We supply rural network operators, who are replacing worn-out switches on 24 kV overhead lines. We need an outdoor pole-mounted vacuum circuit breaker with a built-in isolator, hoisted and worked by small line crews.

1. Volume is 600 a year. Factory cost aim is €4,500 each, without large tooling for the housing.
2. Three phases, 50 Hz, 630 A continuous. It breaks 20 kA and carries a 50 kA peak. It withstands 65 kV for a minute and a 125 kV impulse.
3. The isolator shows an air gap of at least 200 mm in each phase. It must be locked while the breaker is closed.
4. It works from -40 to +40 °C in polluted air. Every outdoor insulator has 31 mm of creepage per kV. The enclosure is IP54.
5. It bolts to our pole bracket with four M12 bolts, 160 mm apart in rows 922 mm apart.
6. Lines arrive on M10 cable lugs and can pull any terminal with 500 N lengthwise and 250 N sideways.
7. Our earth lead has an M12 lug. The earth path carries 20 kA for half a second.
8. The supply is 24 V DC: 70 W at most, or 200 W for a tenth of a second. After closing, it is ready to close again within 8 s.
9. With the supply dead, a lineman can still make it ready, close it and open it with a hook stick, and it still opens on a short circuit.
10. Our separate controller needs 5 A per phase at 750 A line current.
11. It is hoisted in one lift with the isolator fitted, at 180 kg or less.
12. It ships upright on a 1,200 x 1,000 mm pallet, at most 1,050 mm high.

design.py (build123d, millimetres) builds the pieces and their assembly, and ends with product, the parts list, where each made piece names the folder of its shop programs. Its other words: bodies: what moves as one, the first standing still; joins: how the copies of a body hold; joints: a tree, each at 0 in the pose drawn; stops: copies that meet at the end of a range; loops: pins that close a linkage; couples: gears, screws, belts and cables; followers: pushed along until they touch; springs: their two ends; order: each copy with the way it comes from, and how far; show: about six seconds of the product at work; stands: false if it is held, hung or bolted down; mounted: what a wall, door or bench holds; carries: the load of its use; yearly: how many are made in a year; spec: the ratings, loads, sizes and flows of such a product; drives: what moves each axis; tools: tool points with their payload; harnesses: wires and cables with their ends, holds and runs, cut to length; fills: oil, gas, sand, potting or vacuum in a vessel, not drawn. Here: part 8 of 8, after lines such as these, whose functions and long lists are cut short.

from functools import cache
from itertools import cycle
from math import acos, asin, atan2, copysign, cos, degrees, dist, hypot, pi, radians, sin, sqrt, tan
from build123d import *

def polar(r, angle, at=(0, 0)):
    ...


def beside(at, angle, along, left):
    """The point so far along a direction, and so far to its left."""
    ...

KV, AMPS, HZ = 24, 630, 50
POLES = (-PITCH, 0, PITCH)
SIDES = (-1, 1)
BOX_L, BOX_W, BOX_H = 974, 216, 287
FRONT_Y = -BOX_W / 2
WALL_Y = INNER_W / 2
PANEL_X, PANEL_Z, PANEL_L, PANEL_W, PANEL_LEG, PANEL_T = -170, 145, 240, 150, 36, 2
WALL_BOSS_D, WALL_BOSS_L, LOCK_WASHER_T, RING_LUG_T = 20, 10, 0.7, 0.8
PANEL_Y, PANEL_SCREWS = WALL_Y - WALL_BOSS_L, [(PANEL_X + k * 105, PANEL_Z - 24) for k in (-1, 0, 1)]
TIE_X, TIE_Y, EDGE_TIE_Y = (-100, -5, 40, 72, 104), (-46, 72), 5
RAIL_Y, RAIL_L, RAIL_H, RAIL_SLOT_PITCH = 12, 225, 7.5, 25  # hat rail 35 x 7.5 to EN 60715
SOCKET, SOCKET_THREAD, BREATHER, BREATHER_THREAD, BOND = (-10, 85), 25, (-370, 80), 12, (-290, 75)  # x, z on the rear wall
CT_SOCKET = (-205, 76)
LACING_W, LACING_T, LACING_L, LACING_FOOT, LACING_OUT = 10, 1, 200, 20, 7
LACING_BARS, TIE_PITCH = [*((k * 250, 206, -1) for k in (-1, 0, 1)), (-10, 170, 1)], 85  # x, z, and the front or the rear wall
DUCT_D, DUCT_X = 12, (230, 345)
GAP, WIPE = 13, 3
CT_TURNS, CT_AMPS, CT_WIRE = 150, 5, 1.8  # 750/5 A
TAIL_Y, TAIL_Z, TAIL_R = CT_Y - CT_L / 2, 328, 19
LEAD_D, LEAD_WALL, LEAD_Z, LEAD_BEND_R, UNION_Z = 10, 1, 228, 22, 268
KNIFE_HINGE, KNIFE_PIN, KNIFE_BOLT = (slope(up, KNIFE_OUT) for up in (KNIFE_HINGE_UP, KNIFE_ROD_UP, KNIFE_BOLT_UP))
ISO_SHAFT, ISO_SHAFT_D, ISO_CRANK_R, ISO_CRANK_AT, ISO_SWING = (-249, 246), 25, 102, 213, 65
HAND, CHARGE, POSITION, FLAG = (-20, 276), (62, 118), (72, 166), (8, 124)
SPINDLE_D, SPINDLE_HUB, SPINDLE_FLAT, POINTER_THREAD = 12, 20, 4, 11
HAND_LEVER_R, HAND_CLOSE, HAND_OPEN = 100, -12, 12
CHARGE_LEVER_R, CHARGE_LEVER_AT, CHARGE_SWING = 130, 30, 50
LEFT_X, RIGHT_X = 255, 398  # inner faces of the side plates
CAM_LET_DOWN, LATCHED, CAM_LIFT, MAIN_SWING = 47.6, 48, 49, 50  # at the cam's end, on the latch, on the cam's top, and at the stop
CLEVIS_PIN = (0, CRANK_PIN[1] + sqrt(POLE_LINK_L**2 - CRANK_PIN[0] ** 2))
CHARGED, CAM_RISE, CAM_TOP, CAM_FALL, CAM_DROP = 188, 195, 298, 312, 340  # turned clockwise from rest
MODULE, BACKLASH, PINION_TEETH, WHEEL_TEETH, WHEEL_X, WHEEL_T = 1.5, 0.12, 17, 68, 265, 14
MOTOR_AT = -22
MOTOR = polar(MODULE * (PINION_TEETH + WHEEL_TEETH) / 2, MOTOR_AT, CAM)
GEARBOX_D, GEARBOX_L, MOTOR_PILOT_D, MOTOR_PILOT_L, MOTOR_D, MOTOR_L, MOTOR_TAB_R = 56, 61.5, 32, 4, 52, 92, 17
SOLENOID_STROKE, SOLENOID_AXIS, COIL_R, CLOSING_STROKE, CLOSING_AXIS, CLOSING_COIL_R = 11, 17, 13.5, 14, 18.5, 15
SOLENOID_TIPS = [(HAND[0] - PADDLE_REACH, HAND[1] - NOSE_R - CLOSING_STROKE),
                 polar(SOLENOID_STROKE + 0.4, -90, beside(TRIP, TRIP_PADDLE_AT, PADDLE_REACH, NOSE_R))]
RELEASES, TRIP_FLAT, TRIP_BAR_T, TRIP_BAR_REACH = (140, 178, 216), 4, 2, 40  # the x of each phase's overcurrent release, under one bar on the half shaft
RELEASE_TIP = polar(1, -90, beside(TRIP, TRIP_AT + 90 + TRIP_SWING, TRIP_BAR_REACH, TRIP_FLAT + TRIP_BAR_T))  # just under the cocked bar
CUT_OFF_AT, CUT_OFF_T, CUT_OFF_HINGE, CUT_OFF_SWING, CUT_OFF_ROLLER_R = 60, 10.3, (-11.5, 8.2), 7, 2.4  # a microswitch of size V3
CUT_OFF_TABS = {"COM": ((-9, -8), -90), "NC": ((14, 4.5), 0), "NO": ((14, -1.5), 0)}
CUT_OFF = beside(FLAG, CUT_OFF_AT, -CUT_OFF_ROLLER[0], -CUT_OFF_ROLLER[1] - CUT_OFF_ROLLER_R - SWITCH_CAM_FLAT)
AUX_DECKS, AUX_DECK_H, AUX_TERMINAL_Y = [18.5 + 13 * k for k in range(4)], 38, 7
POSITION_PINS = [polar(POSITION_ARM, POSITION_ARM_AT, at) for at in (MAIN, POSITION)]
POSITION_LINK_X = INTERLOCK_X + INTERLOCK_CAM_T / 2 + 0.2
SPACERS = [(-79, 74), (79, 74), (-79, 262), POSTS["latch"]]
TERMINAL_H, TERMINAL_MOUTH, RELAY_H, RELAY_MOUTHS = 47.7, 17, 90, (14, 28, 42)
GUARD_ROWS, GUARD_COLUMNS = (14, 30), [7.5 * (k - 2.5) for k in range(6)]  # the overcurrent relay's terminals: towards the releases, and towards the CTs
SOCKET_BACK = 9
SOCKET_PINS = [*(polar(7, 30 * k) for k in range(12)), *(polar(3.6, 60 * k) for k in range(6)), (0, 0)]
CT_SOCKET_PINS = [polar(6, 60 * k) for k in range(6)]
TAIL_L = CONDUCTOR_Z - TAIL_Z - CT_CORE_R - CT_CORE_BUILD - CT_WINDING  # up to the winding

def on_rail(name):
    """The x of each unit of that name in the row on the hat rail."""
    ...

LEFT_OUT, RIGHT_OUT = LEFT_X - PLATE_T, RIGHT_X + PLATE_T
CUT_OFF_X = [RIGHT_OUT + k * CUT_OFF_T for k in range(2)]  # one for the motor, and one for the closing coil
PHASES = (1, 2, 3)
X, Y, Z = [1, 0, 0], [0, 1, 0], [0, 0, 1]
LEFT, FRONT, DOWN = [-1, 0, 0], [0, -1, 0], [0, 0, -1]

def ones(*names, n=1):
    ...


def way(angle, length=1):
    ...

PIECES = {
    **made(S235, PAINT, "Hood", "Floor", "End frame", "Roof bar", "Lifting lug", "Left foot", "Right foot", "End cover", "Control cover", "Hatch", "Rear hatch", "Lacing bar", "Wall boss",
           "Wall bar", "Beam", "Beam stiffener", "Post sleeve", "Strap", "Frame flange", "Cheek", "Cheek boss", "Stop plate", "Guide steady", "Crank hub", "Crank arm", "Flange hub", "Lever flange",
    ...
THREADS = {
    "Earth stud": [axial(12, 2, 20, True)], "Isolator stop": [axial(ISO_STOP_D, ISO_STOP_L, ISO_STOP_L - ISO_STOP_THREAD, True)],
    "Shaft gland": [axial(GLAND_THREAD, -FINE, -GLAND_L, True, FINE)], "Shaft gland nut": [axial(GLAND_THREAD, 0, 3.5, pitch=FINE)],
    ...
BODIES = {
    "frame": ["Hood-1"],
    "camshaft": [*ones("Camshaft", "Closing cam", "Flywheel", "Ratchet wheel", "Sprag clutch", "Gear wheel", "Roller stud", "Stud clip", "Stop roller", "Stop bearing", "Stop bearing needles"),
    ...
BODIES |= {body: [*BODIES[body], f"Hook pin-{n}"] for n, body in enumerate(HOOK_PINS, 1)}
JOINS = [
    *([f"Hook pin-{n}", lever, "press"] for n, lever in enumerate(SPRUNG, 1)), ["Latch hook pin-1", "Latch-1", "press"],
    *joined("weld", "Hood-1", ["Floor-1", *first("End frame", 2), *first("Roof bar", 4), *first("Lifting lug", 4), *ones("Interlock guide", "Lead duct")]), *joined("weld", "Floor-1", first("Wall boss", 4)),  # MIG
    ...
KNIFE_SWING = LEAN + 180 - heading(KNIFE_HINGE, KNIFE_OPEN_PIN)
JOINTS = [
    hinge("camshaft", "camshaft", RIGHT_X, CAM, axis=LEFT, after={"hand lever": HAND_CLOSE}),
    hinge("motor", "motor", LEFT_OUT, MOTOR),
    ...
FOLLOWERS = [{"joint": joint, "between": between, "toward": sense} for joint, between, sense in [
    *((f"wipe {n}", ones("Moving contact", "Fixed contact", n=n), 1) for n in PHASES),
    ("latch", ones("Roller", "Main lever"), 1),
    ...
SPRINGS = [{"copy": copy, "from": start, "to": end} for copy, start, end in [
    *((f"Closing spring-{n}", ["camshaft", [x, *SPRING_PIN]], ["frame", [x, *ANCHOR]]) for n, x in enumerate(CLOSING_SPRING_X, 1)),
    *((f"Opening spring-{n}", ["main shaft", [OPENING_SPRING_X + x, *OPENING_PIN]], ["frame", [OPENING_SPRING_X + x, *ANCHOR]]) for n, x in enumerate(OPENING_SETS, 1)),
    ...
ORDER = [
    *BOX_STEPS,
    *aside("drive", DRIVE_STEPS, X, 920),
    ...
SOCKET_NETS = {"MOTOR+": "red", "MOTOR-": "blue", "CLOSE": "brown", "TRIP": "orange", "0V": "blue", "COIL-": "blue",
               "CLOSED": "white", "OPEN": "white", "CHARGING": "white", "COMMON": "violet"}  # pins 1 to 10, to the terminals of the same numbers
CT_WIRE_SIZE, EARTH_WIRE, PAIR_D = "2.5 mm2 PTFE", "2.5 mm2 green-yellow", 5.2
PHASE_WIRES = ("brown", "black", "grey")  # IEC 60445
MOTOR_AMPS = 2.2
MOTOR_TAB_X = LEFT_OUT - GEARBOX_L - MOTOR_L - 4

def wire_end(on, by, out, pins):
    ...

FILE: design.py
def mouths(name, numbers, side):
    """Of neighbours on the rail: at the front for side -1, at the rear for 1."""
    pins = {n: (on_rail(name)[n - 1], RAIL_Y + side * TERMINAL_H / 2, PANEL_Z - RAIL_H - TERMINAL_MOUTH) for n in numbers}
    return wire_end(f"{name}-{numbers[len(numbers) // 2]}", "ferrule", [0, side, 0], pins)


def control_ends(side, relay_pins):
    relay = {pin: (*on_rail("Anti-pumping relay"), RAIL_Y + side * RELAY_H / 2, PANEL_Z - RAIL_H - down) for pin, down in zip(relay_pins, RELAY_MOUTHS)}
    return {"earth": mouths("Earth terminal", (1, 2), side), "low": mouths("Control terminal", range(1, 7), side), "high": mouths("Control terminal", range(7, 12), side),
            "counter": mouths("Operation counter", [1], side), "relay": wire_end("Anti-pumping relay-1", "ferrule", [0, side, 0], relay)}


def terminal(n):
    return f"{'low' if n < 7 else 'high'}.{n}"


def leads(on, at, out):
    return {"on": on, "by": "lead", "at": at, "out": out, "row": X, "pitch": 3}


def aux_contacts(side, decks):
    """Of the auxiliary switch: the make contacts for side 1, the break contacts for -1."""
    return wire_end("Auxiliary switch-1", "ferrule", [0, 0, side], {
        f"{deck}{pin}": (LEFT_OUT - AUX_DECKS[-deck], *beside(POSITION, 0, s * AUX_TERMINAL_Y, side * AUX_DECK_H / 2)) for deck in decks for pin, s in zip("ab", SIDES)})


def tie(on, *at, along=X):
    return {"tie": on, "at": at, "along": along}


def plate_ties(y, bundles):
    """Under the terminal plate; bundles gives the size over loom and branches at each pair of slots, counted from the left."""
    return {f"p{n}": tie("Terminal plate-1", PANEL_X + TIE_X[n - 1], y, PANEL_Z - d / 2) for n, d in bundles.items()}


def wall_ties(numbers, bundle=PAIR_D, lane=0):
    """Three on each lacing bar, counted from the left; pairs of wires lie in lanes one above the other."""
    places = [(f"Lacing bar-{n}", x + k * TIE_PITCH + lane * PAIR_D, side * (WALL_Y - LACING_OUT - bundle / 2), z + lane * PAIR_D)
              for n, (x, z, side) in enumerate(LACING_BARS, 1) for k in (-1, 0, 1)]
    return {f"w{n}": tie(*places[n - 1]) for n in numbers}


def tied(ties):
    """A run that lies straight from tie to tie."""
    names = list(ties)
    return [names[0], *(stop for a, b in zip(names, names[1:]) for stop in (round(dist(ties[a]["at"], ties[b]["at"])) + 1, b))]


def down_the_tail(x):
    """The way of a CT's leads into the box."""
    bend = [polar(LEAD_BEND_R, angle, (TAIL_Y + LEAD_BEND_R, LEAD_Z + LEAD_BEND_R)) for angle in (180, 225, 270)]
    return [[x, *at] for at in bend]


def control(net, start, end, colour, amps=0.1):
    return [net, start, end, f"1 mm2 {colour}", MOTOR_AMPS if "MOTOR" in net else amps]


def ct_wire(n, net, start, end):
    return [f"CT{n}-{net}", start, end, f"{CT_WIRE_SIZE} {'blue' if net.endswith('2') else PHASE_WIRES[n - 1]}", CT_AMPS]


def guard_row(k):
    """The rear terminals of the overcurrent relay."""
    (x,) = on_rail("Overcurrent relay")
    return wire_end("Overcurrent relay-1", "ferrule", Y, {n: (x + u, RAIL_Y + RELAY_H / 2, PANEL_Z - RAIL_H - GUARD_ROWS[k]) for n, u in enumerate(GUARD_COLUMNS, 1)})


def socket_end(on, at, pins):
    return wire_end(on, "solder", FRONT, {n: (at[0] + u, BOX_W / 2 - SOCKET_BACK, at[1] + v) for n, (u, v) in enumerate(pins, 1)})


def switch_tabs(n, *tabs):
    """Of a cut-off switch, those that point the same way."""
    pins = {tab: (CUT_OFF_X[n - 1] + CUT_OFF_T / 2, *beside(CUT_OFF, CUT_OFF_AT, *polar(2, angle, at))) for tab, (at, angle) in CUT_OFF_TABS.items() if tab in tabs}
    return wire_end(f"Cut-off switch-{n}", "spade 4.8", way(CUT_OFF_AT + CUT_OFF_TABS[tabs[0]][1]), pins)


def ct_leads(n, ties, *to_tie):
    """They run through their tube in a sleeve, and are sealed into its mouth on the bench; the gland seals round the tube."""
    x = POLES[n - 1]
    seal = {"by": "glue", "on": f"Lead bend-{n}", "at": [x, FRONT_Y - 6, LEAD_Z], "along": Y}
    return {"name": f"CT leads {n}", "after": f"CT nut-{n}", "holds": {"seal": seal, **ties}, "wires": [ct_wire(n, f"S{k}", f"winding.{k}", f"ct.{2 * n - 2 + k}") for k in (1, 2)],
            "ends": {"winding": leads(f"CT winding-{n}", [x, TAIL_Y, TAIL_Z + TAIL_L], DOWN), "ct": mouths("CT terminal", (2 * n - 1, 2 * n), -1)},
            "runs": [{"via": ["winding", 423, *down_the_tail(x), "seal"], "cover": "grey sleeve"}, ["seal", *to_tie, *tied(ties), 150, "ct"]]}


THROUGH_DUCT = [[x, DUCT_D / 2 - WALL_Y, LEAD_Z] for x in DUCT_X[::-1]]
CT_LEADS = [ct_leads(1, wall_ties((1, 2)), 72), ct_leads(2, wall_ties((4, 3), lane=1), 107), ct_leads(3, wall_ties(range(7, 2, -1)), 240, [368, -91, LEAD_Z], *THROUGH_DUCT)]
FRONT_TIES, COIL_TIES = plate_ties(TIE_Y[0], {5: 16, 4: 16, 3: 14}), wall_ties((7, 6, 5), lane=-1)
REAR_TIES, LOOM_TIES = plate_ties(TIE_Y[1], {1: 4, 2: 17, 3: 15, 4: 18, 5: 19}), wall_ties((11, 12), 16)

FRONT_LOOM = {
    "name": "Front loom", "after": "Clamp nut-3",
    "ends": {
        **control_ends(-1, ("A1", "A2")),
        "coil": leads("Closing solenoid-1", [LEFT_X + CLOSING_AXIS, *beside(SOLENOID_TIPS[0], 0, -CLOSING_COIL_R, -30)], FRONT),
        "socket": socket_end("Control socket-1", SOCKET, SOCKET_PINS[:12])},
    "holds": {**FRONT_TIES, **COIL_TIES, "edge": tie("Terminal plate-1", PANEL_X + PANEL_L / 2 + 6.5, EDGE_TIE_Y, PANEL_Z, along=Y)},
    "runs": [
        ["coil", 135, [250, -95, 215], [200, -90, 201], *tied(COIL_TIES), 130, [-32, -55, 138], *tied(FRONT_TIES)],
        {"via": ["socket", 125, "edge", 66, "p5"], "cover": "spiral"},
        ["p3", 70, "earth"], ["p3", 50, "low"], ["p4", 50, "high"], ["p4", 60, [-112, -58, 122], "relay"], ["p5", 65, "counter"]],
    "wires": [
        *(control(net, f"socket.{n}", terminal(n), colour) for n, (net, colour) in enumerate(SOCKET_NETS.items(), 1)),
        ["PE", "socket.12", "earth.1", "1 mm2 green-yellow"],
        control("COIL+", terminal(11), "coil.1", "brown"), control("COIL-", "coil.2", terminal(6), "blue"),
        control("CLOSE", terminal(3), "relay.A1", "brown"), control("0V", "relay.A2", terminal(5), "blue"), control("MOTOR-", "counter.1", terminal(2), "blue")],
}

REAR_LOOM = {
    "name": "Rear loom", "after": "Clamp nut-3",
    "ends": {
        **control_ends(1, (11, 12, 14)), "ct": mouths("CT terminal", range(1, 7), 1),
        **{f"release{n}": leads(f"Overcurrent release-{n}", [x, *beside(RELEASE_TIP, 0, COIL_R, -25)], Y) for n, x in zip(PHASES, RELEASES)},
        "coil": leads("Release solenoid-1", [LEFT_X + SOLENOID_AXIS, *beside(SOLENOID_TIPS[1], 0, COIL_R, -30)], Y),
        "make": aux_contacts(1, (1, 2, 3, 4)), "break": aux_contacts(-1, (1, 2)),
        **{f"motor{n}": wire_end("Charging motor-1", "flag", way(MOTOR_AT + 90), {1: (MOTOR_TAB_X, *polar(s * MOTOR_TAB_R, MOTOR_AT, MOTOR))}) for n, s in enumerate(SIDES, 1)},
        "cutoff": switch_tabs(1, "NC", "NO"), "com1": switch_tabs(1, "COM"), "charged": switch_tabs(2, "NO"), "com2": switch_tabs(2, "COM"),
        "trips": guard_row(0), "guard": guard_row(1), "ctsocket": socket_end("CT socket-1", CT_SOCKET, CT_SOCKET_PINS),
        "bond": {"on": "Earth lock washer-1", "by": "ring M6", "at": [BOND[0], PANEL_Y - LOCK_WASHER_T, BOND[1]], "out": LEFT, "row": FRONT}},
    "holds": {
        **REAR_TIES, **LOOM_TIES, "fork": {"at": [134, 85, 207], "along": [1, 0, 1]}, "switches": {"at": [440, 76, 92], "along": [1, -1, 1]},
        "can": tie("Charging motor-1", 150, *polar(MOTOR_D / 2 + 3.5, 30, MOTOR)),
        **{name: tie(spacer, x, *polar(SPINDLE_D / 2 + 3.5, side, at)) for name, spacer, x, at, side in (
            ("s1", "Spacer-2", LEFT_X + 35, SPACERS[1], 0), ("s2", "Spacer-2", RIGHT_X - 35, SPACERS[1], 0), ("s3", "Necked spacer-1", LEFT_X + 18, SPACERS[-1], 0))}},
    "runs": [
        ["bond", 115, [-320, 85, 105], *tied(REAR_TIES)],
        {"via": ["p5", 88, [-42, 76, 139], *tied(LOOM_TIES), 75, "fork"], "cover": "spiral"},
        ["p2", 50, "ct"], ["p2", 70, [-156, 65, 118], "earth"], ["p3", 52, "low"], ["p4", 52, "high"], ["p5", 80, [-98, 80, 100], "relay"], ["p5", 50, "counter"],
        ["w12", 125, "motor1"], ["w12", 105, "motor2"], ["w12", 115, "can", 75, "break"],
        {"via": ["w12", 255, [160, 92, 100], [250, 95, 76], "s1"], "cover": "tape"}, ["s1", 74, "s2", 95, [402, 96, 74], "switches"],
        ["switches", 115, [428, 86, 128], [411, 58, 145], "cutoff"], ["switches", 105, [434, 84, 126], [421, 58, 142], "charged"], ["switches", 60, "com1"], ["switches", 50, "com2"],
        ["p2", 85, "trips"], ["p2", 110, "guard"], ["p2", 95, "ctsocket"],
        ["fork", 60, "release1"], ["fork", 85, "release2"], ["fork", 125, [190, 70, 245], "release3"], ["fork", 100, "make"],
        ["fork", 150, [246, 93, 250], "s3", 88, [292, 89, 248], [284, 74, 236], "coil"]],
    "wires": [
        *(wire for n in PHASES for wire in [
            ct_wire(n, "S1", f"ct.{2 * n - 1}", f"ctsocket.{2 * n - 1}"), ct_wire(n, "L", f"ctsocket.{2 * n}", f"guard.{2 * n - 1}"), ct_wire(n, "S2", f"guard.{2 * n}", f"ct.{2 * n}"),
            *(ct_wire(n, f"T{k}", f"trips.{2 * n - 2 + k}", f"release{n}.{k}") for k in (1, 2))]),
        *([f"CT{n}-S2>PE", f"ct.{2 * n}", f"earth.{(n + 1) // 2}", f"{CT_WIRE_SIZE} green-yellow"] for n in PHASES), ["PE", "earth.2", "bond.1", EARTH_WIRE],
        # The motor runs until the flag shaft's cam throws the first cut-off switch, which then shorts and brakes it.
        control("MOTOR+", terminal(1), "cutoff.NC", "red"), control("CHARGING", "com1.COM", "motor1.1", "red", MOTOR_AMPS), control("MOTOR-", "motor2.1", terminal(2), "blue"),
        control("MOTOR-", "cutoff.NO", terminal(2), "blue"), control("CHARGING", "motor1.1", terminal(9), "white"),
        # However long a closing order stands, the relay gives one pulse. It reaches the coil only if the breaker is open and the springs are charged.
        control("CLOSE", terminal(3), "relay.11", "brown"), control("PULSE", "relay.14", "break.1a", "brown"),
        control("PULSE OPEN", "break.1b", "com2.COM", "brown"), control("COIL+", "charged.NO", terminal(11), "brown"),
        # The trip coil's current passes a make contact.
        control("TRIP", terminal(4), "make.4a", "orange"), control("TRIP COIL", "make.4b", "coil.1", "orange"), control("0V", "coil.2", terminal(5), "blue"),
        # Position signals and counter
        control("COMMON", terminal(10), "make.2a", "violet"), control("COMMON", terminal(10), "break.2a", "violet"),
        control("CLOSED", "make.2b", terminal(7), "white"), control("OPEN", "break.2b", terminal(8), "white"),
        control("MOTOR+", terminal(1), "make.3a", "red"), control("COUNT", "make.3b", "counter.1", "grey")],
}

# ---------------------------------------------------------------- at work


def move(seconds, joints, **more):
    return {"move": joints, "seconds": seconds, **more}


def closing_stroke(turns):
    """The springs throw the camshaft on to the end of its turn, and its cam lifts the main shaft."""
    return [move(seconds, {"camshaft": 360 * turns + cam, "breaker": main}, steady=True)
            for seconds, cam, main in ((0.1, 215, 4.6), (0.25, 280, CAM_LIFT), (0.15, 360, CAM_LIFT))]


TRIPS = ["trip coil", *(f"release {n}" for n in PHASES)]
SHOW = [
    move(1, {"isolator": ISO_SWING}), move(0.9, {"isolator": 0}),
    move(0.35, {"charging lever": CHARGE_SWING, "camshaft": 24}), move(0.25, {"charging lever": 0}), move(0.5, {"camshaft": CHARGED}, steady=True),
    move(0.15, {"closing coil": CLOSING_STROKE, "hand lever": HAND_CLOSE}), *closing_stroke(0), move(0.15, {"closing coil": 0, "hand lever": 0}),
    move(0.5, {"camshaft": 360 + CHARGED}, steady=True),
    move(0.3, {**dict.fromkeys(TRIPS, SOLENOID_STROKE), "breaker": 0}), move(0.15, dict.fromkeys(TRIPS, 0)),
    move(0.2, {"hand lever": HAND_CLOSE}), *closing_stroke(1), move(0.2, {"hand lever": 0}),
    move(0.35, {"hand lever": HAND_OPEN, "breaker": 0}), move(0.2, {"hand lever": 0}),
]

product = {
    "name": "outdoor pole-mounted vacuum circuit breaker with isolator, 24 kV 630 A",
    "yearly": 600,
    "pieces": {name: {**piece, **({"threads": THREADS[name]} if name in THREADS else {})} for name, piece in PIECES.items()},
    "bodies": BODIES,
    "joins": JOINS,
    "joints": JOINTS,
    "loops": [*({"between": [f"link {n}", f"plunger {n}"], "at": [x, *CLEVIS_PIN], "axis": X} for n, x in zip(PHASES, POLES)),
              *({"between": [f"push rod {n}", f"knife {n}"], "at": [x, *KNIFE_PIN], "axis": X} for n, x in zip(PHASES, POLES)),
              {"between": ["position link", "position"], "at": [POSITION_LINK_X, *POSITION_PINS[1]], "axis": X}],
    "couples": [{"follows": "motor", "drive": "camshaft", "ratio": WHEEL_TEETH / PINION_TEETH, "between": ones("Pinion", "Gear wheel")}],
    "followers": FOLLOWERS,
    "stops": [{"joint": joint, "at": at, "between": between} for joint, at, between in [
        ("isolator", 0, ones("Interlock sector", "Isolator stop")), ("isolator", ISO_SWING, ones("Interlock sector", "Isolator stop")),
        ("breaker", 0, ones("Opening lever", "Main stop")), ("breaker", MAIN_SWING, ["Opening lever-1", "Main stop-2"]),
        ("hand lever", HAND_CLOSE, ones("Stop arm", "Hand stop")), ("hand lever", HAND_OPEN, ["Stop arm-1", "Hand stop-2"]),
        ("charging lever", 0, ones("Charging arm", "Charging stop")), ("charging lever", CHARGE_SWING, ["Charging arm-1", "Charging stop-2"])]],
    "springs": SPRINGS,
    "drives": [{"joint": "camshaft", "by": ones("Charging motor gearbox", "Charging motor shaft"), "rated": 38, "peak": 50, "speed": 45},
               {"joint": "closing coil", "by": ones("Closing solenoid", "Closing plunger"), "rated": 110, "peak": 150, "speed": 500},
               {"joint": "trip coil", "by": ones("Release solenoid", "Solenoid plunger"), "rated": 40, "peak": 60, "speed": 500},
               *({"joint": f"release {n}", "by": ones("Overcurrent release", "Release plunger", n=n), "rated": 25, "peak": 60, "speed": 500} for n in PHASES)],
    "tools": [],
    "fills": [{"in": f"Envelope-{n}", "of": "vacuum", "litres": 0.45} for n in PHASES],
    "carries": [{"on": [f"Line pad-{n}"], "newtons": 300} for n in PHASES],
    "stands": False,  # it is bolted to a bracket on the line's pole
    "mounted": ones("Left foot", "Right foot"),
    "harnesses": [*CT_LEADS, FRONT_LOOM, REAR_LOOM],
    "order": ORDER,
    "show": SHOW,
    "spec": {"volts": 1000 * KV, "amps": AMPS, "hz": HZ, "ka": 20, "bil_kv": 125, "watts_lost": 180, "ip": "IP54", "grams": 140000,
             "use": "outdoor", "celsius": [-40, 40], "size": [1020, 860, 925],
             "mates": [["Earth pad-3", "M12"], ["Earth stud-1", "stud M12"], ["Terminal rail-1", "DIN rail"], ["Line pad-2", "lug M10"],
                       ["Hood-1", "gland hole M16"], ["Floor-1", "gland hole M25"], ["Floor-1", "gland hole M12"]],
             "loads": [{"on": "Line pad-2", "newtons": 500, "way": FRONT}, {"on": "Line pad-2", "newtons": 250, "way": X}],  # the line's pull, lengthwise and sideways
             "work": [{"drive": "breaker", "by": "spring", "out": "rod 2", "travel": GAP + WIPE},
                      {"drive": "isolator", "by": "arm", "out": "knife 2", "travel": round(KNIFE_SWING)}]},
}
